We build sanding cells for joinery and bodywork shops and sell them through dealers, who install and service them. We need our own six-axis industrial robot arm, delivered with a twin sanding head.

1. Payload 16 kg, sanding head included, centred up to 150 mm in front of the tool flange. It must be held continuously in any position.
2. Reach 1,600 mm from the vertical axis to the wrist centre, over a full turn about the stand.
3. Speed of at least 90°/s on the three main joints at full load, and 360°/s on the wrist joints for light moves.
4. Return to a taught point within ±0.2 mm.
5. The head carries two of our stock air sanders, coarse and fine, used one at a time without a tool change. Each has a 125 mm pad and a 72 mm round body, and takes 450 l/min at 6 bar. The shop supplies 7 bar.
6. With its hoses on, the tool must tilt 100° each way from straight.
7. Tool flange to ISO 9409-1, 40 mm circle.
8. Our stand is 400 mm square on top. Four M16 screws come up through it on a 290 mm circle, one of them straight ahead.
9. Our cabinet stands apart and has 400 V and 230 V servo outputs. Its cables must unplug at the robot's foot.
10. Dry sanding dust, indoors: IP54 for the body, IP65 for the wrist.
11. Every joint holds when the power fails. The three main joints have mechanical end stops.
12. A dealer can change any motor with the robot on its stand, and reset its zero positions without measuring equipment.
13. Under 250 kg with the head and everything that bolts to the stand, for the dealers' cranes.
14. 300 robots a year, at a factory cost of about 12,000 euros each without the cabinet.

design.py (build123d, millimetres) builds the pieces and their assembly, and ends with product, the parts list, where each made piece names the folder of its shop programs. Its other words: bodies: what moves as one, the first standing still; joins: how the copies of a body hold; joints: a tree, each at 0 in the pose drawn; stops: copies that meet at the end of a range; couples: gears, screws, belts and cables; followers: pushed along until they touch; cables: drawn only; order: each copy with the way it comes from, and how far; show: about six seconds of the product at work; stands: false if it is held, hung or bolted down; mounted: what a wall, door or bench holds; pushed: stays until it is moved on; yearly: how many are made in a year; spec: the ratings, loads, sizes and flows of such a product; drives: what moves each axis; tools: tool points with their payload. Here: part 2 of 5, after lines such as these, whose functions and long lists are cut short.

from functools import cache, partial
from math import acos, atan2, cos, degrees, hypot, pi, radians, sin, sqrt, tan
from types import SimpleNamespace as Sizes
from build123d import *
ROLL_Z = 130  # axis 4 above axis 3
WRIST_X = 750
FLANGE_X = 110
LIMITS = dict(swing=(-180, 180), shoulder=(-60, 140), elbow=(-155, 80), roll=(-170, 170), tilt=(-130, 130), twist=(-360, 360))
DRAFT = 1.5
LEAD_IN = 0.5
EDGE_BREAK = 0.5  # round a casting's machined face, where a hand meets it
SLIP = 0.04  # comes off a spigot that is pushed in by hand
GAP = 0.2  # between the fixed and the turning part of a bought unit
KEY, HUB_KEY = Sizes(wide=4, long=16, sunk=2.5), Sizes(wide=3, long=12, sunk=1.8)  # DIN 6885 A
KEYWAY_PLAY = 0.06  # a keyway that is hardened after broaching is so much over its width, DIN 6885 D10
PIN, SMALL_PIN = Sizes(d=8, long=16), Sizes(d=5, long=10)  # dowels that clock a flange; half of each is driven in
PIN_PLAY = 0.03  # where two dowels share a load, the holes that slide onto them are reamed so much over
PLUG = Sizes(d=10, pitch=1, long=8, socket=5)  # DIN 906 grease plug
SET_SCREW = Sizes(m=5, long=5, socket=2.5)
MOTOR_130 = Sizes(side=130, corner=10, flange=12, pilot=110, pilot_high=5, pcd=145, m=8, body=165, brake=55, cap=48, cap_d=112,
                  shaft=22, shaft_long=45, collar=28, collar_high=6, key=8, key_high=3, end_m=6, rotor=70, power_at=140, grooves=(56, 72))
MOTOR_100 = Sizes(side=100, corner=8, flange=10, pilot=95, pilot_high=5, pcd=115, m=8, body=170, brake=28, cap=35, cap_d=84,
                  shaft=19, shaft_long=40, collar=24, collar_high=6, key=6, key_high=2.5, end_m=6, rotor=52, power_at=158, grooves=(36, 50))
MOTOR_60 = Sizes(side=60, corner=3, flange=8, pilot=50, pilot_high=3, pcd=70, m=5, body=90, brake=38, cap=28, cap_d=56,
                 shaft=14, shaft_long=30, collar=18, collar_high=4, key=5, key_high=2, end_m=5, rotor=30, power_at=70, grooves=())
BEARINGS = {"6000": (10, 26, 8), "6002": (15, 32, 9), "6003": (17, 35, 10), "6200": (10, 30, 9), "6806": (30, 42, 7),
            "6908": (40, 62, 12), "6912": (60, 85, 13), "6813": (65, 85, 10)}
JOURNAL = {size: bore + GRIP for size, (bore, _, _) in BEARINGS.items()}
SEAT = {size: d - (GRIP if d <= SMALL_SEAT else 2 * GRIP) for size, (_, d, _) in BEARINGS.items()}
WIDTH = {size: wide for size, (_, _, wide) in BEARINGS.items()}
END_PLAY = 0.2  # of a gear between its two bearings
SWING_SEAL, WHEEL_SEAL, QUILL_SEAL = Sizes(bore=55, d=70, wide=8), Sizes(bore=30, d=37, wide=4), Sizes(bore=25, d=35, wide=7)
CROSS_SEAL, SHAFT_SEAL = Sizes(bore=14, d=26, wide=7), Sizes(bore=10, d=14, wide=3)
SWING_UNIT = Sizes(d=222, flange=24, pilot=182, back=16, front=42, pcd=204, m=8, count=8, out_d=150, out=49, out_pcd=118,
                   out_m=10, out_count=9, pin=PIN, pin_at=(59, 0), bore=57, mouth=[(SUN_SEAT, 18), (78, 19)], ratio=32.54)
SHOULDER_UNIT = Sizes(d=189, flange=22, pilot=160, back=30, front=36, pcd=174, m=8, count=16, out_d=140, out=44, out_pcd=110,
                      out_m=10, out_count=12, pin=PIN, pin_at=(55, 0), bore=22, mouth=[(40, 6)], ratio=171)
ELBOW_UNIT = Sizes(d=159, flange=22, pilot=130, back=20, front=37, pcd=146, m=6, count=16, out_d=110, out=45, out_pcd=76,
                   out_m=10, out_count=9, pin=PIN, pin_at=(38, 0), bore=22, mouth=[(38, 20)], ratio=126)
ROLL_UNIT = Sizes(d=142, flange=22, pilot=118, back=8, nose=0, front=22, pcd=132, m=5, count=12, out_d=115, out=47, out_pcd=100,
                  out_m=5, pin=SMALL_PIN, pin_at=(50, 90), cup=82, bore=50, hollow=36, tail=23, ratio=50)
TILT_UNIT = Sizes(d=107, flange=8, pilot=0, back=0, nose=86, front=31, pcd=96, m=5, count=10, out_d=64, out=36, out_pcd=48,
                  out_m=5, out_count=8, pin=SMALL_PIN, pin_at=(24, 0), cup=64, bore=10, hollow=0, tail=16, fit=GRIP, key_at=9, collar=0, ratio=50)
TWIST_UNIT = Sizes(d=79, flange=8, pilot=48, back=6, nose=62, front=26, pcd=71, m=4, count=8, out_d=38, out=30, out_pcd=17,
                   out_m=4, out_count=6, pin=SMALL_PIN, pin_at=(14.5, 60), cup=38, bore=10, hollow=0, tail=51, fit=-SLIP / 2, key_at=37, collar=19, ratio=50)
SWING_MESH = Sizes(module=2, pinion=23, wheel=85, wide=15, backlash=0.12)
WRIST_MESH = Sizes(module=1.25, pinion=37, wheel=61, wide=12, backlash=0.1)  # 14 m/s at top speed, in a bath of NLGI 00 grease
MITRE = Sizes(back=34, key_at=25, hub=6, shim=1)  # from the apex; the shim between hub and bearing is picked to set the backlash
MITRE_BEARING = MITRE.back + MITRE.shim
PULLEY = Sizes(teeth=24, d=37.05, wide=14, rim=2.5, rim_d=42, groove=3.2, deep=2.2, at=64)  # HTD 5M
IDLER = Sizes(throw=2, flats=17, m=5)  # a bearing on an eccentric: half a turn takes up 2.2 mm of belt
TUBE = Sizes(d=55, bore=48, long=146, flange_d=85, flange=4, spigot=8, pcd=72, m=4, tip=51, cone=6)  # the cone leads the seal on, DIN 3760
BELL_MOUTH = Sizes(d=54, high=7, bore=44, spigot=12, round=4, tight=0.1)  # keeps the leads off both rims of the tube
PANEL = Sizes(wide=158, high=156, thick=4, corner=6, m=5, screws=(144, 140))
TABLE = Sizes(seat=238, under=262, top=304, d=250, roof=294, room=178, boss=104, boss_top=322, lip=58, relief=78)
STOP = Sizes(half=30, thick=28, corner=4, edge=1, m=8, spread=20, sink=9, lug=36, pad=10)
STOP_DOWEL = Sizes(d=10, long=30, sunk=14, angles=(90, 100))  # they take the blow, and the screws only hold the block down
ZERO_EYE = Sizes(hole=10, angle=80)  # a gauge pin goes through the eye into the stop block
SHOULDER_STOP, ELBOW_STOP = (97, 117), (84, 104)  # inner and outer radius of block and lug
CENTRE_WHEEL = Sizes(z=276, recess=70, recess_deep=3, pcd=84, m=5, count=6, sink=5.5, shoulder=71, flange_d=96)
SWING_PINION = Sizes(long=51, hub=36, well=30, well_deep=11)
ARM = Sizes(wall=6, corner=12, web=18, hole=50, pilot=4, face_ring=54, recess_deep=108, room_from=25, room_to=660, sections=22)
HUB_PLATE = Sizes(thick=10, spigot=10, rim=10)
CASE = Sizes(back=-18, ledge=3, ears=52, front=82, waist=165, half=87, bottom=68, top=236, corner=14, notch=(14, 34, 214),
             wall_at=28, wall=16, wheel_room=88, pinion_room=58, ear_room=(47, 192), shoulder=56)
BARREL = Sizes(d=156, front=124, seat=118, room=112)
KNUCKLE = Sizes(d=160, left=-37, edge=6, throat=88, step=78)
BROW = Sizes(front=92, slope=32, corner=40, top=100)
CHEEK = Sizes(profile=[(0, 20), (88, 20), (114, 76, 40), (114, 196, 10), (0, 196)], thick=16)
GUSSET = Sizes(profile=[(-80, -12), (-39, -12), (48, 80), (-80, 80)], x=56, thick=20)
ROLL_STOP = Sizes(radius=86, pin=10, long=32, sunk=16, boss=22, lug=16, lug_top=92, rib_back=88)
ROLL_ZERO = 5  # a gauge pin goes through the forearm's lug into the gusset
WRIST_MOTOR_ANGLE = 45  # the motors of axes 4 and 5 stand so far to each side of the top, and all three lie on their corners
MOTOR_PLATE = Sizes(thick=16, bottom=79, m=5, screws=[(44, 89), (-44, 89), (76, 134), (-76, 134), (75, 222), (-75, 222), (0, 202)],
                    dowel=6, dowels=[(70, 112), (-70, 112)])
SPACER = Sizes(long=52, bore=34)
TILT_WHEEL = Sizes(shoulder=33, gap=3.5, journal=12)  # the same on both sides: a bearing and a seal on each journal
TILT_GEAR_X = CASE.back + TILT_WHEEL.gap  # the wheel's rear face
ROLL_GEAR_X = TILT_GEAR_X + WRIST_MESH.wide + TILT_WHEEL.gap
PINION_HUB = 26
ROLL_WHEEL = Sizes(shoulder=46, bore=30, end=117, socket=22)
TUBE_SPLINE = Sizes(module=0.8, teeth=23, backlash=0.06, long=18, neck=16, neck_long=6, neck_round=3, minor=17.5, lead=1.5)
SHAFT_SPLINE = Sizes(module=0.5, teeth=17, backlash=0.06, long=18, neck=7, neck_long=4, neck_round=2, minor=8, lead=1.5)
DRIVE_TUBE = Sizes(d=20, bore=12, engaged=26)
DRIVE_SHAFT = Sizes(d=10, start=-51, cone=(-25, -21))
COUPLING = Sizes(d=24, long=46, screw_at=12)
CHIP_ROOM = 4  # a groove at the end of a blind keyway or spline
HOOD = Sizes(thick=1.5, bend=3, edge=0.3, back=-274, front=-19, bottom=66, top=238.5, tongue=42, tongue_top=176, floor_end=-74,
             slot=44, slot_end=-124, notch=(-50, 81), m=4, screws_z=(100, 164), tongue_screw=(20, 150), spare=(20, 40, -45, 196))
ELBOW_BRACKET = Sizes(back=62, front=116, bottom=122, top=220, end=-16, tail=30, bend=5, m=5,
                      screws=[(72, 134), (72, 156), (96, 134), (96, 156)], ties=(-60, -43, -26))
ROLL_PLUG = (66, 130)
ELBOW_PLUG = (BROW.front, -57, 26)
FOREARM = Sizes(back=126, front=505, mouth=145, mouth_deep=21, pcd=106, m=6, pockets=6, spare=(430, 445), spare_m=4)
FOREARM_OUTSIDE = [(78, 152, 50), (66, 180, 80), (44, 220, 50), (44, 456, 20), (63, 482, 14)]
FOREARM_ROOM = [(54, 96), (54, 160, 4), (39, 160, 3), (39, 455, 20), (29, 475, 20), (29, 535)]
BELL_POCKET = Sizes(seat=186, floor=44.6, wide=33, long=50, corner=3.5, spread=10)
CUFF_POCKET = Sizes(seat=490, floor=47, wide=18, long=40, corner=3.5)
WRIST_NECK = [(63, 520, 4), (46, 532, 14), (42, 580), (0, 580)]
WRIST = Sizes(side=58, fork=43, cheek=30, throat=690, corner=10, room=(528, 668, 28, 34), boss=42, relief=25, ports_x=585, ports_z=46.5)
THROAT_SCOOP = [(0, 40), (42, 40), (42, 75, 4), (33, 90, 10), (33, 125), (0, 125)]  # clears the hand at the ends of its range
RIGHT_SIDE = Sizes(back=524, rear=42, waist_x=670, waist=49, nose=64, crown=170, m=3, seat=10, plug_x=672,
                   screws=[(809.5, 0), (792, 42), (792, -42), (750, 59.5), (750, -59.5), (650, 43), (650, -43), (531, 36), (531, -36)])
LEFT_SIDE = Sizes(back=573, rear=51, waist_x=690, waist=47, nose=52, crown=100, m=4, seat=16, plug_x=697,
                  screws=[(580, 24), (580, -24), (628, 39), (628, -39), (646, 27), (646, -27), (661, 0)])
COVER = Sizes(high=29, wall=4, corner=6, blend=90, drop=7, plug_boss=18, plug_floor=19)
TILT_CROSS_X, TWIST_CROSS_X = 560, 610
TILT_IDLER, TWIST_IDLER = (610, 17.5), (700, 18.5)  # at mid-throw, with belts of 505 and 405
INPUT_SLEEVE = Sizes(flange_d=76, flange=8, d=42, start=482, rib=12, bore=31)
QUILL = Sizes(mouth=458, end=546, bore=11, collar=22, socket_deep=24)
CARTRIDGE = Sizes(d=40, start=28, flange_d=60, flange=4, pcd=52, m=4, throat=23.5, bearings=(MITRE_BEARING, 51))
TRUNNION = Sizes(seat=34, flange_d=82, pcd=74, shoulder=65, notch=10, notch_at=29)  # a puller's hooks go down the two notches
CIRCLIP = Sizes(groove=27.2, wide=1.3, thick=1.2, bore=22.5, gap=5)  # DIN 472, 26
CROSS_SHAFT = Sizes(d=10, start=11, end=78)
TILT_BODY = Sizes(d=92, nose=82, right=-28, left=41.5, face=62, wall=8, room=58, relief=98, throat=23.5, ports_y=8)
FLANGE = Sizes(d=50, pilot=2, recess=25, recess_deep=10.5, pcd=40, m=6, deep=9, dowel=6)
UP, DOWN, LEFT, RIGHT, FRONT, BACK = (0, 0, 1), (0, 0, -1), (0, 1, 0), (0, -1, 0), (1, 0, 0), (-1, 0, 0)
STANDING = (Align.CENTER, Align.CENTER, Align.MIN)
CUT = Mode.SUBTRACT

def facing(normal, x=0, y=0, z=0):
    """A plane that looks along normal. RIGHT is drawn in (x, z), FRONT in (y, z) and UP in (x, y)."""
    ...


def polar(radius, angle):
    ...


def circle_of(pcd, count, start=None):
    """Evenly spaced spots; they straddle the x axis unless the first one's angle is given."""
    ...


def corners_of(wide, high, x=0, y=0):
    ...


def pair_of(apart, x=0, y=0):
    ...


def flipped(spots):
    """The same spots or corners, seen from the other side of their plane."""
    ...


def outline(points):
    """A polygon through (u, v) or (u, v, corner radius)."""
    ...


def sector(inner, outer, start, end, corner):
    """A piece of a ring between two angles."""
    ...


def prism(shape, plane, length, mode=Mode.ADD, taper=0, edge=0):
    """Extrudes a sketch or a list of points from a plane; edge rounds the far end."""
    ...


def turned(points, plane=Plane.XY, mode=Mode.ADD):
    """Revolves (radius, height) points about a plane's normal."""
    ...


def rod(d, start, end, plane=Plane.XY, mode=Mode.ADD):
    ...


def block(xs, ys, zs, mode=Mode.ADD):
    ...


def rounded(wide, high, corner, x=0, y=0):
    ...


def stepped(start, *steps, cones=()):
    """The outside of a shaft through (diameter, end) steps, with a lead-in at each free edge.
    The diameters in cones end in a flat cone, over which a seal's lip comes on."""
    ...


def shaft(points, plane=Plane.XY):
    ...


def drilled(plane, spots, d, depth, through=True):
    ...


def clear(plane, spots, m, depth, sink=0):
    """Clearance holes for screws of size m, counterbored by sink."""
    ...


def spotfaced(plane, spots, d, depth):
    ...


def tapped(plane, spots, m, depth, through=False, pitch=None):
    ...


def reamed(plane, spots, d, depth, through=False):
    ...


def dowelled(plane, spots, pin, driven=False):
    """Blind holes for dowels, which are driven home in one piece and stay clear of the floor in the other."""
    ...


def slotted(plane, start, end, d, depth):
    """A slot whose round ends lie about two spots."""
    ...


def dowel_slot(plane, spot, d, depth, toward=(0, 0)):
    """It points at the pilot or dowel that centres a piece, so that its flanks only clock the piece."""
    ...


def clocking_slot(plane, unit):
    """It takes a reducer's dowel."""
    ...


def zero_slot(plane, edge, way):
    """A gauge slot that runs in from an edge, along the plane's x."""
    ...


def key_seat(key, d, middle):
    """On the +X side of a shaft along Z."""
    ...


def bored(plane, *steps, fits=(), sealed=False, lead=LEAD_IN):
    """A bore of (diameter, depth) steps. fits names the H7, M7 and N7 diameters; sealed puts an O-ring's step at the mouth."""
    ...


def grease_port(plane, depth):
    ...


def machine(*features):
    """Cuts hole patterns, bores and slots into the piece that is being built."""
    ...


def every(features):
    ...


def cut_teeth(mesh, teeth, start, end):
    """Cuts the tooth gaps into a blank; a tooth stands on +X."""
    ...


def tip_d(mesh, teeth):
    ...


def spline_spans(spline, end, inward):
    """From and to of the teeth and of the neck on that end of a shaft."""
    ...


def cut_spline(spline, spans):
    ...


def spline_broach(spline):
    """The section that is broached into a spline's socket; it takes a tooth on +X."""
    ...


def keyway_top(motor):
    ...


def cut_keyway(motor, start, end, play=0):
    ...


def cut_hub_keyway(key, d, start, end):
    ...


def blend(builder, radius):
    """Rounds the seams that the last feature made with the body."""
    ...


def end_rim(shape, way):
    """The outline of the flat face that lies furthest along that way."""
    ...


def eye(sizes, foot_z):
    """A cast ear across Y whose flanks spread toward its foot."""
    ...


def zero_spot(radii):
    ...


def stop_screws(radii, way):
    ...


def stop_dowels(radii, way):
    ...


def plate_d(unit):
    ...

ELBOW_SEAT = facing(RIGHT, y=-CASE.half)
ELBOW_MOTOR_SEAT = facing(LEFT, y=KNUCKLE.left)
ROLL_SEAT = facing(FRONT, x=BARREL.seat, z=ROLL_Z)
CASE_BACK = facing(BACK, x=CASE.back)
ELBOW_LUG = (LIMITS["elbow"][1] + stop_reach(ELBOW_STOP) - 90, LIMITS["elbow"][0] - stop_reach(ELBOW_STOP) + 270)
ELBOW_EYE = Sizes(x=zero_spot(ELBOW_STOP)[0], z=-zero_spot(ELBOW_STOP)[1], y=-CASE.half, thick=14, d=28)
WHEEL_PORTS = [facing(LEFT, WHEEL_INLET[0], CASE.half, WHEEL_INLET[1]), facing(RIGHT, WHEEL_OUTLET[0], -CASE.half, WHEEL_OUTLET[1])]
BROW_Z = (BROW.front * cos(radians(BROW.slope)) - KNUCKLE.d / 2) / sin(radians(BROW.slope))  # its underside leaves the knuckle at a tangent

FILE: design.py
ELBOW = Sizes(
    seat=bored(ELBOW_SEAT, (ELBOW_UNIT.pilot, ELBOW_UNIT.back + 2), fits=(ELBOW_UNIT.pilot,), sealed=True),
    case=tapped(ELBOW_SEAT, circle_of(ELBOW_UNIT.pcd, ELBOW_UNIT.count), ELBOW_UNIT.m, 12),
    pilot=bored(ELBOW_MOTOR_SEAT, (MOTOR_100.pilot, CASE.half + KNUCKLE.left - ELBOW_UNIT.back - 2), fits=(MOTOR_100.pilot,), sealed=True),
    motor=tapped(ELBOW_MOTOR_SEAT, circle_of(MOTOR_100.pcd, 4), MOTOR_100.m, 17),
    roll_recess=bored(facing(FRONT, x=BARREL.front, z=ROLL_Z), (ROLL_UNIT.d + 1, BARREL.front - BARREL.seat)),
    roll_seat=bored(ROLL_SEAT, (ROLL_UNIT.pilot, ROLL_UNIT.back + 1), fits=(ROLL_UNIT.pilot,), sealed=True),
    roll_case=tapped(ROLL_SEAT, circle_of(ROLL_UNIT.pcd, ROLL_UNIT.count, 0), ROLL_UNIT.m, 15),
    bearing=bored(facing(BACK, x=CASE.wall_at, z=ROLL_Z), (SEAT["6908"], WIDTH["6908"]), (CASE.shoulder, CASE.wall), fits=(SEAT["6908"],)),
    plate=tapped(CASE_BACK, flipped(MOTOR_PLATE.screws), MOTOR_PLATE.m, 16),
    dowels=reamed(CASE_BACK, flipped(MOTOR_PLATE.dowels), MOTOR_PLATE.dowel, 10),
    stop_pin=reamed(facing(FRONT, x=BARREL.front, z=ROLL_Z + ROLL_STOP.radius), [(0, 0)], ROLL_STOP.pin, ROLL_STOP.sunk),
    bracket=tapped(ELBOW_SEAT, ELBOW_BRACKET.screws, ELBOW_BRACKET.m, 11),
    hood=tapped(facing(LEFT, y=CASE.half), flipped([HOOD.tongue_screw]), HOOD.m, 10),
    zero_eye=reamed(ELBOW_SEAT, [(ELBOW_EYE.x, ELBOW_EYE.z)], ZERO_EYE.hole, ELBOW_EYE.thick, through=True),
    roll_zero=reamed(facing(FRONT, x=GUSSET.x + GUSSET.thick, z=ROLL_Z - ROLL_STOP.radius), [(0, 0)], ROLL_ZERO, 6),
    wheel_inlet=grease_port(WHEEL_PORTS[0], PLUG.long + 8),
    wheel_outlet=grease_port(WHEEL_PORTS[1], PLUG.long + 4),
    wheel_passage=drilled(WHEEL_PORTS[1], [(0, 0)], PLUG.d - PLUG.pitch, CASE.half - CASE.wheel_room / 4),
    roll_inlet=grease_port(facing(LEFT, ROLL_PLUG[0], CASE.half, ROLL_PLUG[1]), PLUG.long + 4),
    roll_passage=drilled(facing(LEFT, ROLL_PLUG[0], CASE.half, ROLL_PLUG[1]), [(0, 0)], PLUG.d - PLUG.pitch, CASE.half - BARREL.room / 2 + 1),
    elbow_inlet=grease_port(facing(FRONT, *ELBOW_PLUG), PLUG.long + 4),
    elbow_passage=drilled(facing(FRONT, *ELBOW_PLUG), [(0, 0)], PLUG.d - PLUG.pitch, ELBOW_PLUG[0] - KNUCKLE.throat / 3),
)


def case_outline(bottom=CASE.bottom):
    """The gear case seen from the front: two ears with the cable notch between them."""
    floor_half, mouth_half, floor = CASE.notch
    left = [(CASE.half, bottom, CASE.corner), (CASE.half, CASE.top, CASE.corner), (mouth_half, CASE.top, 8), (floor_half, floor, 12)]
    return left + [(-y, z, r) for y, z, r in left[::-1]]


def elbow_skin():
    outside, knuckle, back = facing(LEFT, y=-CASE.half), CASE.half + KNUCKLE.left, CASE.back - CASE.ledge
    with BuildSketch(mode=Mode.PRIVATE) as brow:
        Circle(KNUCKLE.d / 2)
        add(outline([(0, 0), polar(KNUCKLE.d / 2, -BROW.slope), (BROW.front, BROW_Z, BROW.corner), (BROW.front, BROW.top),
                     (back, BROW.top), (back, 0)]))
    with BuildPart() as skin:
        prism(case_outline(), facing(FRONT, x=back), CASE.ears - back, edge=6)
        waist = rounded(2 * CASE.half, CASE.waist - CASE.bottom, CASE.corner, y=(CASE.waist + CASE.bottom) / 2)
        prism(waist, facing(FRONT), CASE.front, edge=6)
        blend(skin, 4)
        rod(BARREL.d, CASE.wall_at + CASE.wall / 2, BARREL.front, facing(FRONT, z=ROLL_Z))
        blend(skin, 2.5)
        rib = rounded(ROLL_STOP.boss, 2 * ROLL_STOP.boss, ROLL_STOP.boss / 2 - 1, y=ROLL_Z + ROLL_STOP.radius - ROLL_STOP.boss / 2)
        prism(rib, facing(FRONT, x=BARREL.front), ROLL_STOP.rib_back - BARREL.front, edge=6)
        blend(skin, 4)
        prism(brow.sketch, facing(RIGHT, y=-CASE.half), -knuckle, edge=KNUCKLE.edge)
        prism(flipped(CHEEK.profile), outside, CHEEK.thick, edge=4)
        prism(GUSSET.profile, facing(FRONT, x=GUSSET.x), GUSSET.thick, edge=6)
        blend(skin, 4)
        eye(ELBOW_EYE, -KNUCKLE.throat / 2 - 20)
        blend(skin, 4)
        prism(sector(*ELBOW_STOP, *ELBOW_LUG, STOP.corner), ELBOW_SEAT.offset(-STOP.corner), STOP.lug + STOP.corner, edge=3)
    return skin.part


WRIST_CENTRES = WRIST_MESH.module * (WRIST_MESH.pinion + WRIST_MESH.wheel) / 2
WRIST_MOTORS = [(y, ROLL_Z + z) for y, z in (polar(WRIST_CENTRES, 90 + side * WRIST_MOTOR_ANGLE) for side in (1, -1))]


def wheel_room():
    """It reaches up into the ears, which leaves air over the grease."""
    back, (y, z) = CASE.back - CASE.ledge, CASE.ear_room
    with BuildPart() as room:
        with BuildSketch(facing(FRONT, x=back)) as gears:
            with Locations((0, ROLL_Z)):
                Circle(CASE.wheel_room / 2)
            for pinion_at, ear in zip(WRIST_MOTORS, pair_of(2 * y, y=z)):
                SlotCenterPoint((Vector(pinion_at) + Vector(ear)) / 2, ear, CASE.pinion_room)
            fillet([v for v in gears.vertices() if v.Y > ROLL_Z + 1 and abs(hypot(v.X, v.Y - ROLL_Z) - CASE.wheel_room / 2) < 0.01], 5)
        extrude(amount=CASE.wall_at - back)
    return room.part


def barrel_room():
    inside, r = CASE.wall_at + CASE.wall, BARREL.room / 2
    with BuildPart() as room:
        turned([(0, inside), (r, inside, 12), (r, BARREL.front), (0, BARREL.front)], facing(FRONT, z=ROLL_Z))
    return room.part


def make_elbow_housing():
    with BuildPart() as housing:
        add(elbow_skin())
        add([wheel_room(), barrel_room()], mode=CUT)
        rod(KNUCKLE.throat, -CASE.half, KNUCKLE.left, facing(LEFT), CUT)
        block((-BARREL.d, CASE.back), (-CASE.half, CASE.half), (KNUCKLE.step, CASE.top), CUT)
        machine(*every(ELBOW))
    return housing.part


# ---------------------------------------------------------------- forearm

ROLL_OUTPUT_X = BARREL.seat + ROLL_UNIT.out
POCKET_ANGLES = [360 * k / FOREARM.pockets for k in range(FOREARM.pockets)]
BELL_SCREWS = [polar(ROLL_UNIT.out_pcd / 2, a + s * BELL_POCKET.spread) for a in POCKET_ANGLES for s in (-1, 1)]
CUFF_SCREWS = circle_of(FOREARM.pcd, FOREARM.pockets, 0)
CUFF_PIN = [polar(FOREARM.pcd / 2, 90)]


def outward(angle):
    return Plane((0, 0, 0), x_dir=FRONT, z_dir=(0, *polar(1, angle)))


FOREARM_ENDS = Sizes(
    bell=bored(facing(BACK, x=FOREARM.back), (FOREARM.mouth, FOREARM.mouth_deep), (ROLL_UNIT.out_d, ROLL_OUTPUT_X - FOREARM.back),
               fits=(ROLL_UNIT.out_d,)),
    bell_screws=clear(facing(BACK, x=ROLL_OUTPUT_X), BELL_SCREWS, ROLL_UNIT.out_m, BELL_POCKET.seat - ROLL_OUTPUT_X),
    cuff=bored(facing(FRONT, x=FOREARM.front), (INPUT_SLEEVE.flange_d, INPUT_SLEEVE.flange / 2), fits=(INPUT_SLEEVE.flange_d,)),
    cuff_screws=clear(facing(FRONT, x=FOREARM.front), CUFF_SCREWS, FOREARM.m, FOREARM.front - CUFF_POCKET.seat),
    bell_pin=clocking_slot(facing(BACK, x=ROLL_OUTPUT_X), ROLL_UNIT),
    cuff_pin=dowelled(facing(FRONT, x=FOREARM.front), CUFF_PIN, SMALL_PIN, driven=True),
    zero=reamed(facing(BACK, x=FOREARM.back, z=-ROLL_STOP.radius), [(0, 0)], ROLL_ZERO, ROLL_STOP.lug, through=True),
    spare=tapped(outward(POCKET_ANGLES[1]).offset(FOREARM_OUTSIDE[2][0]), [(x, 0) for x in FOREARM.spare], FOREARM.spare_m,
                 FOREARM_OUTSIDE[2][0] - FOREARM_ROOM[2][0] + LEAD_IN, through=True),  # for the user's clips
)


def forearm_skin():
    back, front = FOREARM.back, FOREARM.front
    with BuildPart() as skin:
        turned([(0, back), (FOREARM_OUTSIDE[0][0], back), *FOREARM_OUTSIDE, (FOREARM_OUTSIDE[-1][0], front), (0, front)], facing(FRONT))
        lug = rounded(ROLL_STOP.lug, 2 * ROLL_STOP.lug, 4, y=ROLL_STOP.lug - ROLL_STOP.lug_top)
        prism(lug, facing(FRONT, x=back), ROLL_STOP.lug, edge=3)
        blend(skin, 2.5)
    return skin.part


def pocket_outline(pocket, way):
    """A screw pocket seen from outside, along the forearm and across it."""
    end, half = pocket.seat + way * pocket.long, pocket.wide / 2
    return [(pocket.seat, -half, pocket.corner), (end, -half), (end, half), (pocket.seat, half, pocket.corner)]


def forearm_room():
    with BuildPart() as room:
        shaft(FOREARM_ROOM, facing(FRONT))
    return room.part


def make_forearm():
    with BuildPart() as forearm:
        add(forearm_skin())
        chamfer(end_rim(forearm, BACK).edges() + end_rim(forearm, FRONT).edges(), EDGE_BREAK)
        add(forearm_room(), mode=CUT)
        for angle in POCKET_ANGLES:
            for pocket, way in ((BELL_POCKET, 1), (CUFF_POCKET, -1)):
                prism(pocket_outline(pocket, way), outward(angle).offset(pocket.floor), pocket.long, CUT)
        machine(*every(FOREARM_ENDS))
    return forearm.part


# ---------------------------------------------------------------- wrist castings

WRIST_BACK = facing(BACK, x=FOREARM.front)
TILT_SEAT_DEEP = TILT_UNIT.flange / 2
TILT_OUTPUT_Y = -WRIST.side + TILT_SEAT_DEEP - TILT_UNIT.flange + TILT_UNIT.out
CHEEK_THICK = WRIST.side - WRIST.fork
SHAFT_BEARING_X = TWIST_CROSS_X + MITRE_BEARING
WRIST_PORTS = [facing(way, x=WRIST.ports_x).offset(WRIST.ports_z) for way in (UP, DOWN)]


def right_side(x=0):
    return facing(RIGHT, x, -WRIST.side)


def left_side(x=0):
    return facing(LEFT, x, WRIST.side)


def idler_screw(idler):
    return [(idler[0] - IDLER.throw, idler[1])]


def across_the_top(x, z):
    return Plane((x, 0, z), x_dir=LEFT, z_dir=UP)


WRIST_HOUSING = Sizes(
    pilot=bored(WRIST_BACK, (INPUT_SLEEVE.flange_d, INPUT_SLEEVE.flange / 2), fits=(INPUT_SLEEVE.flange_d,)),
    sleeve=bored(WRIST_BACK.offset(-INPUT_SLEEVE.flange / 2), (INPUT_SLEEVE.d, WRIST.room[0] - FOREARM.front), fits=(INPUT_SLEEVE.d,), sealed=True),
    cuff=tapped(WRIST_BACK, CUFF_SCREWS, FOREARM.m, 12),
    cuff_pin=dowelled(WRIST_BACK, flipped(CUFF_PIN), SMALL_PIN),
    shaft_bearing=bored(facing(BACK, x=SHAFT_BEARING_X), (SEAT["6200"], WIDTH["6200"]), (WRIST.relief, WIDTH["6200"] + 3), fits=(SEAT["6200"],), lead=0),
    tilt_cross=bored(right_side(TILT_CROSS_X), (CARTRIDGE.d, WRIST.side - WRIST.room[2]), fits=(CARTRIDGE.d,), sealed=True),
    tilt_cross_screws=tapped(right_side(TILT_CROSS_X), circle_of(CARTRIDGE.pcd, 4), CARTRIDGE.m, 10),
    tilt_seat=bored(right_side(WRIST_X), (TILT_UNIT.d + 1, TILT_SEAT_DEEP), (TILT_UNIT.nose, CHEEK_THICK), fits=(TILT_UNIT.nose,)),
    tilt_case=tapped(right_side(WRIST_X).offset(-TILT_SEAT_DEEP), circle_of(TILT_UNIT.pcd, TILT_UNIT.count, 0), TILT_UNIT.m,
                     CHEEK_THICK - TILT_SEAT_DEEP, through=True),
    tilt_idler=tapped(right_side(), idler_screw(TILT_IDLER), IDLER.m, 14),
    right_cover=tapped(right_side(), RIGHT_SIDE.screws, RIGHT_SIDE.m, 8),
    twist_cross=bored(left_side(TWIST_CROSS_X), (CARTRIDGE.d, WRIST.side - WRIST.room[2]), fits=(CARTRIDGE.d,), sealed=True),
    twist_cross_screws=tapped(left_side(TWIST_CROSS_X), circle_of(CARTRIDGE.pcd, 4), CARTRIDGE.m, 10),
    trunnion=bored(left_side(WRIST_X), (SEAT["6912"], CHEEK_THICK), fits=(SEAT["6912"],)),
    twist_idler=tapped(left_side(), idler_screw(TWIST_IDLER), IDLER.m, 14),
    left_cover=tapped(left_side(), LEFT_SIDE.screws, LEFT_SIDE.m, 11),
    inlet_seat=spotfaced(WRIST_PORTS[0].offset(3), [(0, 0)], PLUG.d + 6, 3),
    outlet_seat=spotfaced(WRIST_PORTS[1].offset(3), [(0, 0)], PLUG.d + 6, 3),
    inlet=grease_port(WRIST_PORTS[0], WRIST.ports_z - WRIST.room[3]),
    outlet=grease_port(WRIST_PORTS[1], WRIST.ports_z - WRIST.room[3]),
    zero=zero_slot(across_the_top(WRIST_X, LEFT_SIDE.nose), WRIST.fork, 1),
)


def side_outline(side, inset=0):
    """The outline that a cheek of the wrist shares with its cover."""
    with BuildSketch(mode=Mode.PRIVATE) as sketch:
        slope = (side.waist - side.rear) / (side.waist_x - side.back)
        rear, front = side.rear - inset, side.rear - inset + slope * (WRIST_X - side.back)
        back = side.back + inset
        leaning = back + rear * tan(radians(DRAFT))
        add(outline([(back, 0), (leaning, -rear, COVER.corner), (WRIST_X, -front), (WRIST_X, front), (leaning, rear, COVER.corner)]))
        with Locations((WRIST_X, 0)):
            Circle(side.nose - inset)
        fillet([v for v in sketch.vertices() if side.waist_x < v.X < WRIST_X], COVER.blend + inset)
    return sketch.sketch


def wrist_skin():
    right, left = (facing(RIGHT, y=y) for y in (-WRIST.cheek, WRIST.cheek))
    with BuildPart() as skin:
        loft([right * side_outline(RIGHT_SIDE), left * side_outline(LEFT_SIDE)], ruled=True)
        prism(side_outline(RIGHT_SIDE), right, WRIST.side - WRIST.cheek)
        prism(side_outline(LEFT_SIDE), left, WRIST.cheek - WRIST.side)
        turned([(0, FOREARM.front), (WRIST_NECK[0][0], FOREARM.front), *WRIST_NECK], facing(FRONT))
    return skin.part


def wrist_room():
    back, front, half_wide, half_high = WRIST.room
    with BuildPart() as room:
        prism(rounded(front - back, 2 * half_high, WRIST.corner, x=(back + front) / 2), facing(RIGHT, y=half_wide), 2 * half_wide)
        rod(2 * half_high + WRIST.corner / 2, back, front, facing(FRONT), Mode.INTERSECT)
        rod(WRIST.boss, SHAFT_BEARING_X, front, facing(FRONT), CUT)
    return room.part


def fork_room():
    with BuildPart() as room:
        fork = rounded(3 * (WRIST_X - WRIST.throat), 2 * WRIST.fork, WRIST.corner, x=(3 * WRIST_X - WRIST.throat) / 2)
        prism(fork, facing(UP, z=-RIGHT_SIDE.nose - 1), 2 * RIGHT_SIDE.nose + 2)
        for limit in LIMITS["tilt"]:
            turned(THROAT_SCOOP, Plane(Pos(WRIST_X, 0, 0) * Rot(0, 90 + limit, 0) * Rot(0, 0, 90)))
    return room.part


def make_wrist_housing():
    with BuildPart() as housing:
        add(wrist_skin())
        add([wrist_room(), fork_room()], mode=CUT)
        machine(*every(WRIST_HOUSING))
    return housing.part


def cover_features(side):
    return Sizes(
        screws=clear(facing(UP, z=COVER.high), side.screws, side.m, COVER.high, sink=COVER.high - side.seat),
        port=grease_port(facing(UP, x=side.plug_x, z=COVER.high), COVER.high - COVER.plug_floor),
    )


def cover_dome(side, inset):
    crown, nose = side.crown - inset, WRIST_X + side.nose + 2
    with BuildPart() as dome:
        prism(side_outline(side, inset), Plane.XY, COVER.high + 1, taper=DRAFT)
        turned([(0, side.back - 1), (crown, side.back - 1), (crown, WRIST_X + 15, 150), (crown - COVER.drop, nose), (0, nose)],
               facing(FRONT, z=COVER.high - side.crown), Mode.INTERSECT)
        walls = [f for f in dome.faces() if abs(f.normal_at().Z) < 0.1]
        fillet([e for f in walls for e in f.edges() if e.bounding_box().min.Z > 1], 3)
    return dome.part


def cover_casting(side):
    with BuildPart() as hollow:
        add(cover_dome(side, COVER.wall))
        with Locations(*side.screws):
            Cone(side.m + 1.4, side.m + 2.2, COVER.high, align=STANDING, mode=CUT)
        with Locations((side.plug_x, 0, COVER.plug_floor)):
            Cone(COVER.plug_boss / 2, COVER.plug_boss / 2 + 1, COVER.high - COVER.plug_floor, align=STANDING, mode=CUT)
    with BuildPart() as casting:
        add(cover_dome(side, 0))
        add(hollow.part, mode=CUT)
    return casting.part


def wrist_cover(side):
    with BuildPart() as cover:
        add(cover_casting(side))
        machine(*every(cover_features(side)))
    return cover.part


def make_right_cover():
    return wrist_cover(RIGHT_SIDE)


def make_left_cover():
    return wrist_cover(LEFT_SIDE)


TWIST_SEAT = facing(FRONT, x=TILT_BODY.face)
TILTING_BODY = Sizes(
    pilot=bored(facing(RIGHT, y=TILT_BODY.right), (TILT_UNIT.out_d, TILT_OUTPUT_Y - TILT_BODY.right), fits=(TILT_UNIT.out_d,)),
    screws=clear(facing(RIGHT, y=TILT_OUTPUT_Y), circle_of(TILT_UNIT.out_pcd, TILT_UNIT.out_count), TILT_UNIT.out_m, TILT_BODY.wall),
    pin=reamed(facing(RIGHT, y=TILT_OUTPUT_Y), [polar(*TILT_UNIT.pin_at)], SMALL_PIN.d, TILT_BODY.wall, through=True),
    recess=bored(facing(LEFT, y=TILT_BODY.left), (TRUNNION.flange_d + 1, TILT_BODY.left - TRUNNION.seat)),
    room=bored(facing(LEFT, y=TRUNNION.seat), (TILT_BODY.room, TRUNNION.seat - TILT_OUTPUT_Y - TILT_BODY.wall), fits=(TILT_BODY.room,), sealed=True),
    trunnion=tapped(facing(LEFT, y=TRUNNION.seat), circle_of(TRUNNION.pcd, 4), CARTRIDGE.m, 10),
    seat=bored(TWIST_SEAT, (TWIST_UNIT.pilot, TWIST_UNIT.back + 1), (SEAT["6000"], TILT_BODY.face - MITRE_BEARING),
               (TILT_BODY.throat, TILT_BODY.face - MITRE.key_at), fits=(TWIST_UNIT.pilot, SEAT["6000"]), sealed=True),
    case=tapped(TWIST_SEAT, circle_of(TWIST_UNIT.pcd, TWIST_UNIT.count, 0), TWIST_UNIT.m, 10),
    inlet=grease_port(facing(UP, y=TILT_BODY.ports_y, z=TILT_BODY.d / 2), (TILT_BODY.d - TILT_BODY.room) / 2 + 1),
    outlet=grease_port(facing(DOWN, y=TILT_BODY.ports_y, z=-TILT_BODY.d / 2), (TILT_BODY.d - TILT_BODY.room) / 2 + 1),
    tilt_zero=zero_slot(across_the_top(0, TILT_BODY.d / 2), TILT_BODY.left, -1),
    twist_zero=zero_slot(facing(UP, z=TILT_BODY.nose / 2), TILT_BODY.face, -1),
)


def tilting_skin():
    with BuildPart() as skin:
        rod(TILT_BODY.d, -TILT_BODY.d, TILT_BODY.d, facing(LEFT))
        rod(TILT_BODY.nose, 0, TILT_BODY.face, facing(FRONT))
        blend(skin, 5)
        block((-TILT_BODY.d, TILT_BODY.d), (-TILT_BODY.left, TILT_BODY.left), (-TILT_BODY.d, TILT_BODY.d), Mode.INTERSECT)
    return skin.part


def make_tilting_body():
    with BuildPart() as body:
        add(tilting_skin())
        block((-TILT_BODY.relief / 2, TILT_BODY.relief / 2), (TILT_BODY.right, -TILT_BODY.d), (-TILT_BODY.d, TILT_BODY.d), CUT)
        machine(*every(TILTING_BODY))
    return body.part


# ---------------------------------------------------------------- gears and shafts

PLATE_BACK = CASE.back - MOTOR_PLATE.thick
PINION_X = PLATE_BACK + MOTOR_60.collar_high
TWIST_MOTOR_X = PLATE_BACK - SPACER.long
COUPLING_X = TWIST_MOTOR_X + MOTOR_60.collar_high


def round_piece(outside, *features):
    """A turned outside with its bores and holes."""
    with BuildPart() as piece:
        shaft(outside)
        machine(*features)
    return piece.part


TUBE_OUTSIDE = [*stepped(-TUBE.spigot, (TUBE.d - SLIP, 0), (TUBE.flange_d, TUBE.flange)),
                (TUBE.d / 2, TUBE.flange), (TUBE.d / 2, TUBE.long - TUBE.cone), (TUBE.tip / 2, TUBE.long)]
CABLE_TUBE = Sizes(
    bore=bored(facing(UP, z=TUBE.long), (TUBE.bore, TUBE.long / 2)),
    back=bored(facing(DOWN, z=-TUBE.spigot), (TUBE.bore, TUBE.long / 2 + TUBE.spigot)),
    screws=clear(facing(DOWN), circle_of(TUBE.pcd, 4), TUBE.m, TUBE.flange),
)

def make_cable_tube():
    return round_piece(TUBE_OUTSIDE, *every(CABLE_TUBE))


BELL_MOUTH_OUTSIDE = stepped(-BELL_MOUTH.spigot, (TUBE.bore + BELL_MOUTH.tight, 0), (BELL_MOUTH.d, BELL_MOUTH.high))


def make_bell_mouth():
    b = BELL_MOUTH
    with BuildPart() as bush:
        shaft(BELL_MOUTH_OUTSIDE)
        rod(b.bore, -b.spigot, b.high, mode=CUT)
        fillet(bush.edges().group_by(Axis.Z)[-1].sort_by(SortBy.RADIUS)[0], b.round)
    return bush.part


CENTRE_WHEEL_LONG = TABLE.roof + WIDTH["6813"] - CENTRE_WHEEL.z
CENTRE_WHEEL_OUTSIDE = stepped(0, (tip_d(SWING_MESH, SWING_MESH.wheel), SWING_MESH.wide), (CENTRE_WHEEL.shoulder, TABLE.roof - CENTRE_WHEEL.z),
                               (JOURNAL["6813"], CENTRE_WHEEL_LONG))
CENTRE_WHEEL_HOLES = Sizes(
    bore=bored(facing(UP, z=CENTRE_WHEEL_LONG), (SWING_UNIT.bore, CENTRE_WHEEL_LONG)),
    recess=bored(facing(DOWN), (CENTRE_WHEEL.recess, CENTRE_WHEEL.recess_deep), fits=(CENTRE_WHEEL.recess,)),
    screws=clear(facing(UP, z=SWING_MESH.wide), circle_of(CENTRE_WHEEL.pcd, CENTRE_WHEEL.count), CENTRE_WHEEL.m, SWING_MESH.wide, CENTRE_WHEEL.sink),
)


def make_centre_wheel():
    with BuildPart() as wheel:
        shaft(CENTRE_WHEEL_OUTSIDE)
        machine(*every(CENTRE_WHEEL_HOLES))
        cut_teeth(SWING_MESH, SWING_MESH.wheel, 0, SWING_MESH.wide)
    return wheel.part


def pinion_sizes(mesh, motor, hub, long, well=()):
    """A pinion that is keyed on a motor's shaft and drawn against its collar; it is a little wider than its wheel."""
    teeth_at = long - mesh.wide - 2
    return Sizes(mesh=mesh, motor=motor, long=long, teeth_at=teeth_at, outside=stepped(0, (hub, teeth_at), (tip_d(mesh, mesh.pinion), long)),
                 bore=bored(facing(UP, z=long), *well, (motor.shaft, long), fits=(motor.shaft,)))


PINIONS = Sizes(
    swing=pinion_sizes(SWING_MESH, MOTOR_130, SWING_PINION.hub, SWING_PINION.long, [(SWING_PINION.well, SWING_PINION.well_deep)]),
    roll=pinion_sizes(WRIST_MESH, MOTOR_60, PINION_HUB, ROLL_GEAR_X + WRIST_MESH.wide + 1 - PINION_X),
    tilt=pinion_sizes(WRIST_MESH, MOTOR_60, PINION_HUB, TILT_GEAR_X + WRIST_MESH.wide + 1 - PINION_X),
)


def pinion(sizes):
    with BuildPart() as gear:
        shaft(sizes.outside)
        machine(sizes.bore)
        cut_keyway(sizes.motor, 0, sizes.long, KEYWAY_PLAY)
        cut_teeth(sizes.mesh, sizes.mesh.pinion, sizes.teeth_at, sizes.long)
    return gear.part


def make_swing_pinion():
    return pinion(PINIONS.swing)


def make_roll_pinion():
    return pinion(PINIONS.roll)


def make_tilt_pinion():
    return pinion(PINIONS.tilt)


def ring(d, bore, thick):
    with BuildPart() as piece:
        rod(d, 0, thick)
        rod(bore, 0, thick, mode=CUT)
    return piece.part


ROLL_SPIGOT = BEARINGS["6908"][0] - 2
ROLL_KEY_X = ROLL_WHEEL.end - ROLL_WHEEL.socket / 2
ROLL_WHEEL_OUTSIDE = stepped(ROLL_GEAR_X, (tip_d(WRIST_MESH, WRIST_MESH.wheel), ROLL_GEAR_X + WRIST_MESH.wide), (ROLL_WHEEL.shoulder, CASE.wall_at),
                             (JOURNAL["6908"], CASE.wall_at + WIDTH["6908"]), (ROLL_SPIGOT - SLIP, ROLL_WHEEL.end))
ROLL_WHEEL_CUTS = Sizes(
    bore=bored(facing(UP, z=ROLL_WHEEL.end), (ROLL_WHEEL.bore, ROLL_WHEEL.end - ROLL_GEAR_X)),
    seat=bored(facing(DOWN, z=ROLL_GEAR_X), (SEAT["6806"], WIDTH["6806"]), (WHEEL_SEAL.d, TILT_WHEEL.journal + LEAD_IN), fits=(SEAT["6806"],)),
    key=key_seat(KEY, ROLL_SPIGOT, ROLL_KEY_X),
)


def make_roll_wheel():
    with BuildPart() as wheel:
        shaft(ROLL_WHEEL_OUTSIDE)
        machine(*every(ROLL_WHEEL_CUTS))
        cut_teeth(WRIST_MESH, WRIST_MESH.wheel, ROLL_GEAR_X, ROLL_GEAR_X + WRIST_MESH.wide)
    return wheel.part


# The tilt wheel and the quill each run in two bearings, and the drive tube floats between their splines.
TILT_WHEEL_BACK, TILT_WHEEL_MOUTH = CASE.back - TILT_WHEEL.journal, ROLL_GEAR_X + TILT_WHEEL.journal
TILT_WHEEL_OUTSIDE = stepped(TILT_WHEEL_BACK, (JOURNAL["6806"], CASE.back), (TILT_WHEEL.shoulder, TILT_GEAR_X),
                             (tip_d(WRIST_MESH, WRIST_MESH.wheel), TILT_GEAR_X + WRIST_MESH.wide), (TILT_WHEEL.shoulder, ROLL_GEAR_X),
                             (JOURNAL["6806"], TILT_WHEEL_MOUTH), cones=[JOURNAL["6806"]])
TILT_WHEEL_BORE = bored(facing(UP, z=TILT_WHEEL_MOUTH), (TUBE_SPLINE.minor, TILT_WHEEL_MOUTH - TILT_WHEEL_BACK), lead=TUBE_SPLINE.lead)
SLEEVE_END = TILT_CROSS_X - MITRE_BEARING
QUILL_BEARINGS_X = (SLEEVE_END - 2 * WIDTH["6003"] - INPUT_SLEEVE.rib, SLEEVE_END - WIDTH["6003"])
QUILL_SEAL_X, SHAFT_SEAL_X = INPUT_SLEEVE.start + LEAD_IN + QUILL_SEAL.wide, QUILL.mouth + QUILL.socket_deep + CHIP_ROOM + SHAFT_SEAL.wide
QUILL_OUTSIDE = stepped(QUILL.mouth, (QUILL_SEAL.bore, QUILL_BEARINGS_X[0] - 1), (QUILL.collar, QUILL_BEARINGS_X[0]), (JOURNAL["6003"], QUILL.end),
                        cones=[QUILL_SEAL.bore])
QUILL_GROOVE = DRIVE_TUBE.d + 1
QUILL_CUTS = Sizes(
    bore=bored(facing(DOWN, z=QUILL.mouth), (TUBE_SPLINE.minor, QUILL.socket_deep + CHIP_ROOM), (SHAFT_SEAL.d, SHAFT_SEAL_X - QUILL.mouth),
               (QUILL.bore, QUILL.end - QUILL.mouth), lead=TUBE_SPLINE.lead),
    key=key_seat(HUB_KEY, BEARINGS["6003"][0], TILT_CROSS_X - MITRE.key_at),
)


def make_tilt_wheel():
    with BuildPart() as wheel:
        shaft(TILT_WHEEL_OUTSIDE)
        machine(TILT_WHEEL_BORE)
        prism(spline_broach(TUBE_SPLINE), facing(UP, z=TILT_WHEEL_BACK), TILT_WHEEL_MOUTH - TILT_WHEEL_BACK, CUT)
        cut_teeth(WRIST_MESH, WRIST_MESH.wheel, TILT_GEAR_X, TILT_GEAR_X + WRIST_MESH.wide)
    return wheel.part


def make_tilt_quill():
    with BuildPart() as quill:
        shaft(QUILL_OUTSIDE)
        machine(*every(QUILL_CUTS))
        rod(QUILL_GROOVE, QUILL.socket_deep, QUILL.socket_deep + CHIP_ROOM, facing(UP, z=QUILL.mouth), CUT)
        prism(spline_broach(TUBE_SPLINE), facing(UP, z=QUILL.mouth), QUILL.socket_deep, CUT)
    return quill.part


TUBE_ENDS = (TILT_WHEEL_MOUTH - DRIVE_TUBE.engaged, QUILL.mouth + DRIVE_TUBE.engaged)
TUBE_SPLINES = [spline_spans(TUBE_SPLINE, end, inward) for end, inward in zip(TUBE_ENDS, (1, -1))]


def make_drive_tube():
    with BuildPart() as tube:
        rod(DRIVE_TUBE.d, *TUBE_ENDS)
        chamfer(tube.edges().filter_by(GeomType.CIRCLE), TUBE_SPLINE.lead)
        rod(DRIVE_TUBE.bore, *TUBE_ENDS, mode=CUT)
        for spans in TUBE_SPLINES:
            cut_spline(TUBE_SPLINE, spans)
    return tube.part


# The mitre gear stands ahead of its mate: its thrust goes through shim and end bearing into the seat's shoulder.
# The spline lies under the shaft's size, so that it passes the seal and the bushes.
SHAFT_END = SHAFT_BEARING_X + WIDTH["6200"] + SHAFT_SPLINE.lead
SHAFT_TIPS = tip_d(SHAFT_SPLINE, SHAFT_SPLINE.teeth)
SHAFT_SPANS = spline_spans(SHAFT_SPLINE, DRIVE_SHAFT.start, 1)
SHAFT_NOSE = SHAFT_TIPS - 2 * SHAFT_SPLINE.lead
DRIVE_SHAFT_OUTSIDE = [(SHAFT_TIPS / 2, DRIVE_SHAFT.start), (SHAFT_TIPS / 2, DRIVE_SHAFT.cone[0]), (JOURNAL["6200"] / 2, DRIVE_SHAFT.cone[1]),
                       (JOURNAL["6200"] / 2, SHAFT_END)]
SHAFT_KEY = key_seat(HUB_KEY, DRIVE_SHAFT.d, TWIST_CROSS_X + MITRE.key_at)


def make_drive_shaft():
    with BuildPart() as piece:
        shaft(DRIVE_SHAFT_OUTSIDE)
        for end, d in ((0, SHAFT_TIPS), (-1, JOURNAL["6200"])):
            chamfer(piece.faces().sort_by(Axis.Z)[end].edges(), (d - SHAFT_NOSE) / 2)
        machine(SHAFT_KEY)
        cut_spline(SHAFT_SPLINE, SHAFT_SPANS)
    return piece.part


COUPLING_SOCKET = MOTOR_60.shaft_long - MOTOR_60.collar_high + 2
COUPLING_GROOVE = 2 * keyway_top(MOTOR_60) + 1
COUPLING_OUTSIDE = stepped(0, (COUPLING.d, COUPLING.long))
COUPLING_HOLES = Sizes(
    bore=bored(facing(DOWN), (MOTOR_60.shaft, COUPLING_SOCKET), fits=(MOTOR_60.shaft,)),
    mouth=bored(facing(UP, z=COUPLING.long), (SHAFT_SPLINE.minor, COUPLING.long - COUPLING_SOCKET), lead=SHAFT_SPLINE.lead),
    screw=tapped(facing(BACK, x=-COUPLING.d / 2, z=COUPLING.screw_at), [(0, 0)], SET_SCREW.m, 6, through=True),
)


def make_coupling():
    with BuildPart() as coupling:
        shaft(COUPLING_OUTSIDE)
        machine(*every(COUPLING_HOLES))
        rod(COUPLING_GROOVE, COUPLING_SOCKET - CHIP_ROOM, COUPLING_SOCKET, mode=CUT)
        cut_keyway(MOTOR_60, 0, COUPLING_SOCKET - CHIP_ROOM)
        prism(spline_broach(SHAFT_SPLINE), Plane.XY, COUPLING.long, CUT)
    return coupling.part


# The seal runs on the collar between the two bearings, and comes on over its cone.
CROSS_COLLAR = (CARTRIDGE.bearings[0] + WIDTH["6000"], CARTRIDGE.bearings[1])
CROSS_SHAFT_OUTSIDE = stepped(CROSS_SHAFT.start, (JOURNAL["6000"], CROSS_COLLAR[0]), (CROSS_SEAL.bore, CROSS_COLLAR[1]), (JOURNAL["6000"], CROSS_SHAFT.end),
                              cones=[CROSS_SEAL.bore])
CROSS_KEYS_AT = (MITRE.key_at, PULLEY.at + PULLEY.wide / 2)
CROSS_KEYS = [key_seat(HUB_KEY, CROSS_SHAFT.d, at) for at in CROSS_KEYS_AT]


def make_cross_shaft():
    return round_piece(CROSS_SHAFT_OUTSIDE, *CROSS_KEYS)


IDLER_FOOT = PULLEY.at + (PULLEY.wide - WIDTH["6002"]) / 2 - WRIST.side
IDLER_HIGH = IDLER_FOOT + WIDTH["6002"]
IDLER_FLATS = circle_of(IDLER.flats / cos(radians(30)), 6, 0)
IDLER_JOURNAL = stepped(IDLER_FOOT - LEAD_IN, (JOURNAL["6002"], IDLER_HIGH))[1:]
IDLER_HOLE = clear(facing(DOWN), idler_screw((0, 0)), IDLER.m, IDLER_HIGH)


def make_idler_eccentric():
    with BuildPart() as eccentric:
        prism(IDLER_FLATS, Plane.XY, IDLER_FOOT)
        shaft(IDLER_JOURNAL)
        machine(IDLER_HOLE)
    return eccentric.part


PULLEY_OUTSIDE = [(PULLEY.rim_d / 2, 0), (PULLEY.rim_d / 2, PULLEY.rim - 0.5), (PULLEY.d / 2, PULLEY.rim - 0.5), (PULLEY.d / 2, PULLEY.wide)]
PULLEY_HOLES = Sizes(
    bore=bored(facing(UP, z=PULLEY.wide), (CROSS_SHAFT.d, PULLEY.wide), fits=(CROSS_SHAFT.d,)),
    screw=tapped(facing(FRONT, x=PULLEY.d / 2, z=PULLEY.wide / 2), [(0, 0)], SET_SCREW.m, PULLEY.d / 2 - 4, through=True),
)
GROOVE_R = PULLEY.d / 2 - PULLEY.deep + PULLEY.groove / 2


def make_pulley():
    with BuildPart() as pulley:
        shaft(PULLEY_OUTSIDE)
        with BuildSketch(facing(UP, z=PULLEY_OUTSIDE[1][1])):
            with PolarLocations(GROOVE_R + PULLEY.groove / 2, PULLEY.teeth):
                SlotCenterToCenter(PULLEY.groove, PULLEY.groove)
        extrude(amount=PULLEY.wide, mode=CUT)
        machine(*every(PULLEY_HOLES))
        cut_hub_keyway(HUB_KEY, CROSS_SHAFT.d, 0, PULLEY.wide)
    return pulley.part


# ---------------------------------------------------------------- bearing housings, plates and stops

CARTRIDGE_END = WRIST.side + CARTRIDGE.flange
CIRCLIP_AT = CARTRIDGE.bearings[1] + WIDTH["6000"]
CARTRIDGE_BORE = bored(facing(UP, z=CARTRIDGE_END), (SEAT["6000"], CARTRIDGE_END - CARTRIDGE.bearings[0]),
                       (CARTRIDGE.throat, CARTRIDGE_END - CARTRIDGE.start), fits=(SEAT["6000"],))
CARTRIDGE_OUTSIDE = stepped(CARTRIDGE.start, (CARTRIDGE.d - SLIP, WRIST.side), (CARTRIDGE.flange_d, CARTRIDGE_END))
TRUNNION_BEARING_Y = WRIST.side - WIDTH["6912"]
TRUNNION_OUTSIDE = stepped(CARTRIDGE.start, (TILT_BODY.room - SLIP, TRUNNION.seat), (TRUNNION.flange_d, TRUNNION.seat + CARTRIDGE.flange),
                           (TRUNNION.shoulder, TRUNNION_BEARING_Y), (JOURNAL["6912"], CARTRIDGE_END))
TRUNNION_NOTCHES = [slotted(facing(UP, z=CARTRIDGE_END), (side * TRUNNION.shoulder * 0.6, 0), (side * TRUNNION.notch_at, 0), TRUNNION.notch,
                            CARTRIDGE_END - TRUNNION.seat - CARTRIDGE.flange) for side in (-1, 1)]
CARTRIDGE_SCREWS, TRUNNION_SCREWS = (clear(facing(UP, z=seat + CARTRIDGE.flange), circle_of(pcd, 4), CARTRIDGE.m, CARTRIDGE.flange)
                                     for seat, pcd in ((WRIST.side, CARTRIDGE.pcd), (TRUNNION.seat, TRUNNION.pcd)))


def bearing_housing(outside, *features):
    with BuildPart() as housing:
        shaft(outside)
        machine(CARTRIDGE_BORE, *features)
        rod(CIRCLIP.groove, CIRCLIP_AT, CIRCLIP_AT + CIRCLIP.wide, mode=CUT)
    return housing.part


def make_cartridge():
    return bearing_housing(CARTRIDGE_OUTSIDE, CARTRIDGE_SCREWS)


def make_trunnion():
    return bearing_housing(TRUNNION_OUTSIDE, TRUNNION_SCREWS, *TRUNNION_NOTCHES)


SLEEVE_BACK = FOREARM.front - INPUT_SLEEVE.flange / 2
INPUT_SLEEVE_OUTSIDE = stepped(INPUT_SLEEVE.start, (INPUT_SLEEVE.d, SLEEVE_BACK), (INPUT_SLEEVE.flange_d - SLIP, SLEEVE_BACK + INPUT_SLEEVE.flange),
                               (INPUT_SLEEVE.d - SLIP, SLEEVE_END))
INPUT_SLEEVE_BORES = Sizes(
    front=bored(facing(UP, z=SLEEVE_END), (SEAT["6003"], WIDTH["6003"]), (INPUT_SLEEVE.bore, SLEEVE_END - INPUT_SLEEVE.start), fits=(SEAT["6003"],)),
    back=bored(facing(DOWN, z=INPUT_SLEEVE.start), (SEAT["6003"], QUILL_BEARINGS_X[0] + WIDTH["6003"] - INPUT_SLEEVE.start), fits=(SEAT["6003"],)),
)


def make_input_sleeve():
    return round_piece(INPUT_SLEEVE_OUTSIDE, *every(INPUT_SLEEVE_BORES))


def hub_plate_sizes(unit):
    """The plate under a hub's screws; its spigot closes the reducer's grease room."""
    top = facing(UP, z=HUB_PLATE.thick)
    return Sizes(outside=stepped(-HUB_PLATE.spigot, (ARM.hole - SLIP, 0), (plate_d(unit), HUB_PLATE.thick)),
                 screws=clear(top, circle_of(unit.out_pcd, unit.out_count), unit.out_m, HUB_PLATE.thick),
                 port=grease_port(top, HUB_PLATE.thick + HUB_PLATE.spigot))


def make_shoulder_plate():
    return round_piece(*every(hub_plate_sizes(SHOULDER_UNIT)))


def make_elbow_plate():
    return round_piece(*every(hub_plate_sizes(ELBOW_UNIT)))


FLANGE_THICK = FLANGE_X - TILT_BODY.face - TWIST_UNIT.out
FLANGE_DOWEL, *FLANGE_SCREWS = circle_of(FLANGE.pcd, 8, 90)
FLANGE_OUTSIDE = stepped(-FLANGE_THICK - FLANGE.pilot, (FLANGE.d - SLIP / 2, 0))
TOOL_FLANGE = Sizes(
    recess=bored(facing(UP), (FLANGE.recess, FLANGE.recess_deep), fits=(FLANGE.recess,)),
    pilot=bored(facing(DOWN, z=-FLANGE_THICK - FLANGE.pilot), (TWIST_UNIT.out_d, FLANGE.pilot), fits=(TWIST_UNIT.out_d,)),
    pin=reamed(facing(DOWN, z=-FLANGE_THICK), flipped([polar(*TWIST_UNIT.pin_at)]), SMALL_PIN.d, SMALL_PIN.long / 2 + GAP),
    zero=zero_slot(Plane((0, FLANGE.d / 2, 0), x_dir=UP, z_dir=LEFT), -FLANGE_THICK - FLANGE.pilot, 1),
    screws=clear(facing(UP, z=-FLANGE.recess_deep), circle_of(TWIST_UNIT.out_pcd, TWIST_UNIT.out_count), TWIST_UNIT.out_m, FLANGE_THICK - FLANGE.recess_deep),
    tool=tapped(facing(UP), FLANGE_SCREWS, FLANGE.m, FLANGE.deep),
    dowel=reamed(facing(UP), [FLANGE_DOWEL], FLANGE.dowel, FLANGE.dowel),
)


def make_tool_flange():
    return round_piece(FLANGE_OUTSIDE, *every(TOOL_FLANGE))


def stop_holes(radii):
    top = facing(UP, z=STOP.thick)
    return Sizes(screws=clear(top, stop_screws(radii, 1), STOP.m, STOP.thick, STOP.sink),
                 dowels=reamed(facing(DOWN), flipped(stop_dowels(radii, 1)), STOP_DOWEL.d + PIN_PLAY, STOP_DOWEL.long - STOP_DOWEL.sunk + LEAD_IN),
                 zero=reamed(top, [zero_spot(radii)], ZERO_EYE.hole, STOP.thick, through=True))


def stop_outline(radii):
    return sector(*radii, 90 - STOP.half, 90 + STOP.half, STOP.edge)


def stop_block(radii):
    with BuildPart() as stop:
        prism(stop_outline(radii), Plane.XY, STOP.thick)
        machine(*every(stop_holes(radii)))
    return stop.part


STOP_PAD_OUTLINE = corners_of(SHOULDER_STOP[1] - SHOULDER_STOP[0] - 2 * STOP.edge, STOP.thick - 2 * STOP.edge)


def make_stop_pad():
    with BuildPart() as pad:
        prism(STOP_PAD_OUTLINE, Plane.XY, STOP.pad)
    return pad.part


def make_shoulder_stop_block():
    return stop_block(SHOULDER_STOP)


def make_stop_block():
    return stop_block(ELBOW_STOP)


PLATE_FACE = facing(UP, z=MOTOR_PLATE.thick)
HOOD_SCREW_X = CASE.back - MOTOR_PLATE.thick / 2
MOTOR_PLATE_HOLES = Sizes(
    right_pilot=bored(facing(DOWN, *WRIST_MOTORS[0]), (MOTOR_60.pilot, MOTOR_PLATE.thick), fits=(MOTOR_60.pilot,)),
    left_pilot=bored(facing(DOWN, *WRIST_MOTORS[1]), (MOTOR_60.pilot, MOTOR_PLATE.thick), fits=(MOTOR_60.pilot,)),
    middle_pilot=bored(facing(DOWN, y=ROLL_Z), (MOTOR_60.pilot, MOTOR_60.pilot_high + 0.5), fits=(MOTOR_60.pilot,)),
    bearing=bored(facing(UP, 0, ROLL_Z, MOTOR_PLATE.thick), (SEAT["6806"], WIDTH["6806"] + END_PLAY), (WHEEL_SEAL.d, MOTOR_PLATE.thick),
                  fits=(SEAT["6806"], WHEEL_SEAL.d)),
    motors=tapped(facing(DOWN), flipped([(y + u, z + v) for y, z in [*WRIST_MOTORS, (0, ROLL_Z)] for u, v in circle_of(MOTOR_60.pcd, 4, 0)]), MOTOR_60.m, 11.5),
    screws=clear(PLATE_FACE, MOTOR_PLATE.screws, MOTOR_PLATE.m, MOTOR_PLATE.thick),
    dowel=reamed(PLATE_FACE, MOTOR_PLATE.dowels[1:], MOTOR_PLATE.dowel, MOTOR_PLATE.thick, through=True),
    slot=dowel_slot(PLATE_FACE, MOTOR_PLATE.dowels[0], MOTOR_PLATE.dowel, ELBOW.dowels.depth + LEAD_IN, toward=MOTOR_PLATE.dowels[1]),
    hood_left=tapped(facing(FRONT, x=CASE.half), [(z, MOTOR_PLATE.thick / 2) for z in HOOD.screws_z], HOOD.m, 10),
    hood_right=tapped(facing(BACK, x=-CASE.half), [(z, -MOTOR_PLATE.thick / 2) for z in HOOD.screws_z], HOOD.m, 10),
)


def make_motor_plate():
    with BuildPart() as plate:
        prism(case_outline(MOTOR_PLATE.bottom), Plane.XY, MOTOR_PLATE.thick)
        machine(*every(MOTOR_PLATE_HOLES))
    return plate.part


SPACER_OUTLINE = rounded(MOTOR_60.side, MOTOR_60.side, MOTOR_60.corner)
SPACER_HOLES = Sizes(
    bore=bored(facing(DOWN), (MOTOR_60.pilot, MOTOR_60.pilot_high + 0.5), (SPACER.bore, SPACER.long + MOTOR_60.pilot_high), fits=(MOTOR_60.pilot,)),
    screws=clear(facing(DOWN), circle_of(MOTOR_60.pcd, 4), MOTOR_60.m, SPACER.long),
)


def make_motor_spacer():
    with BuildPart() as spacer:
        prism(SPACER_OUTLINE, Plane.XY, SPACER.long)
        shaft(stepped(SPACER.long - 1, (MOTOR_60.pilot - SLIP, SPACER.long + MOTOR_60.pilot_high)))
        machine(*every(SPACER_HOLES))
    return spacer.part


# ---------------------------------------------------------------- sheet metal

PANEL_FACE = facing(UP, z=PANEL.thick)
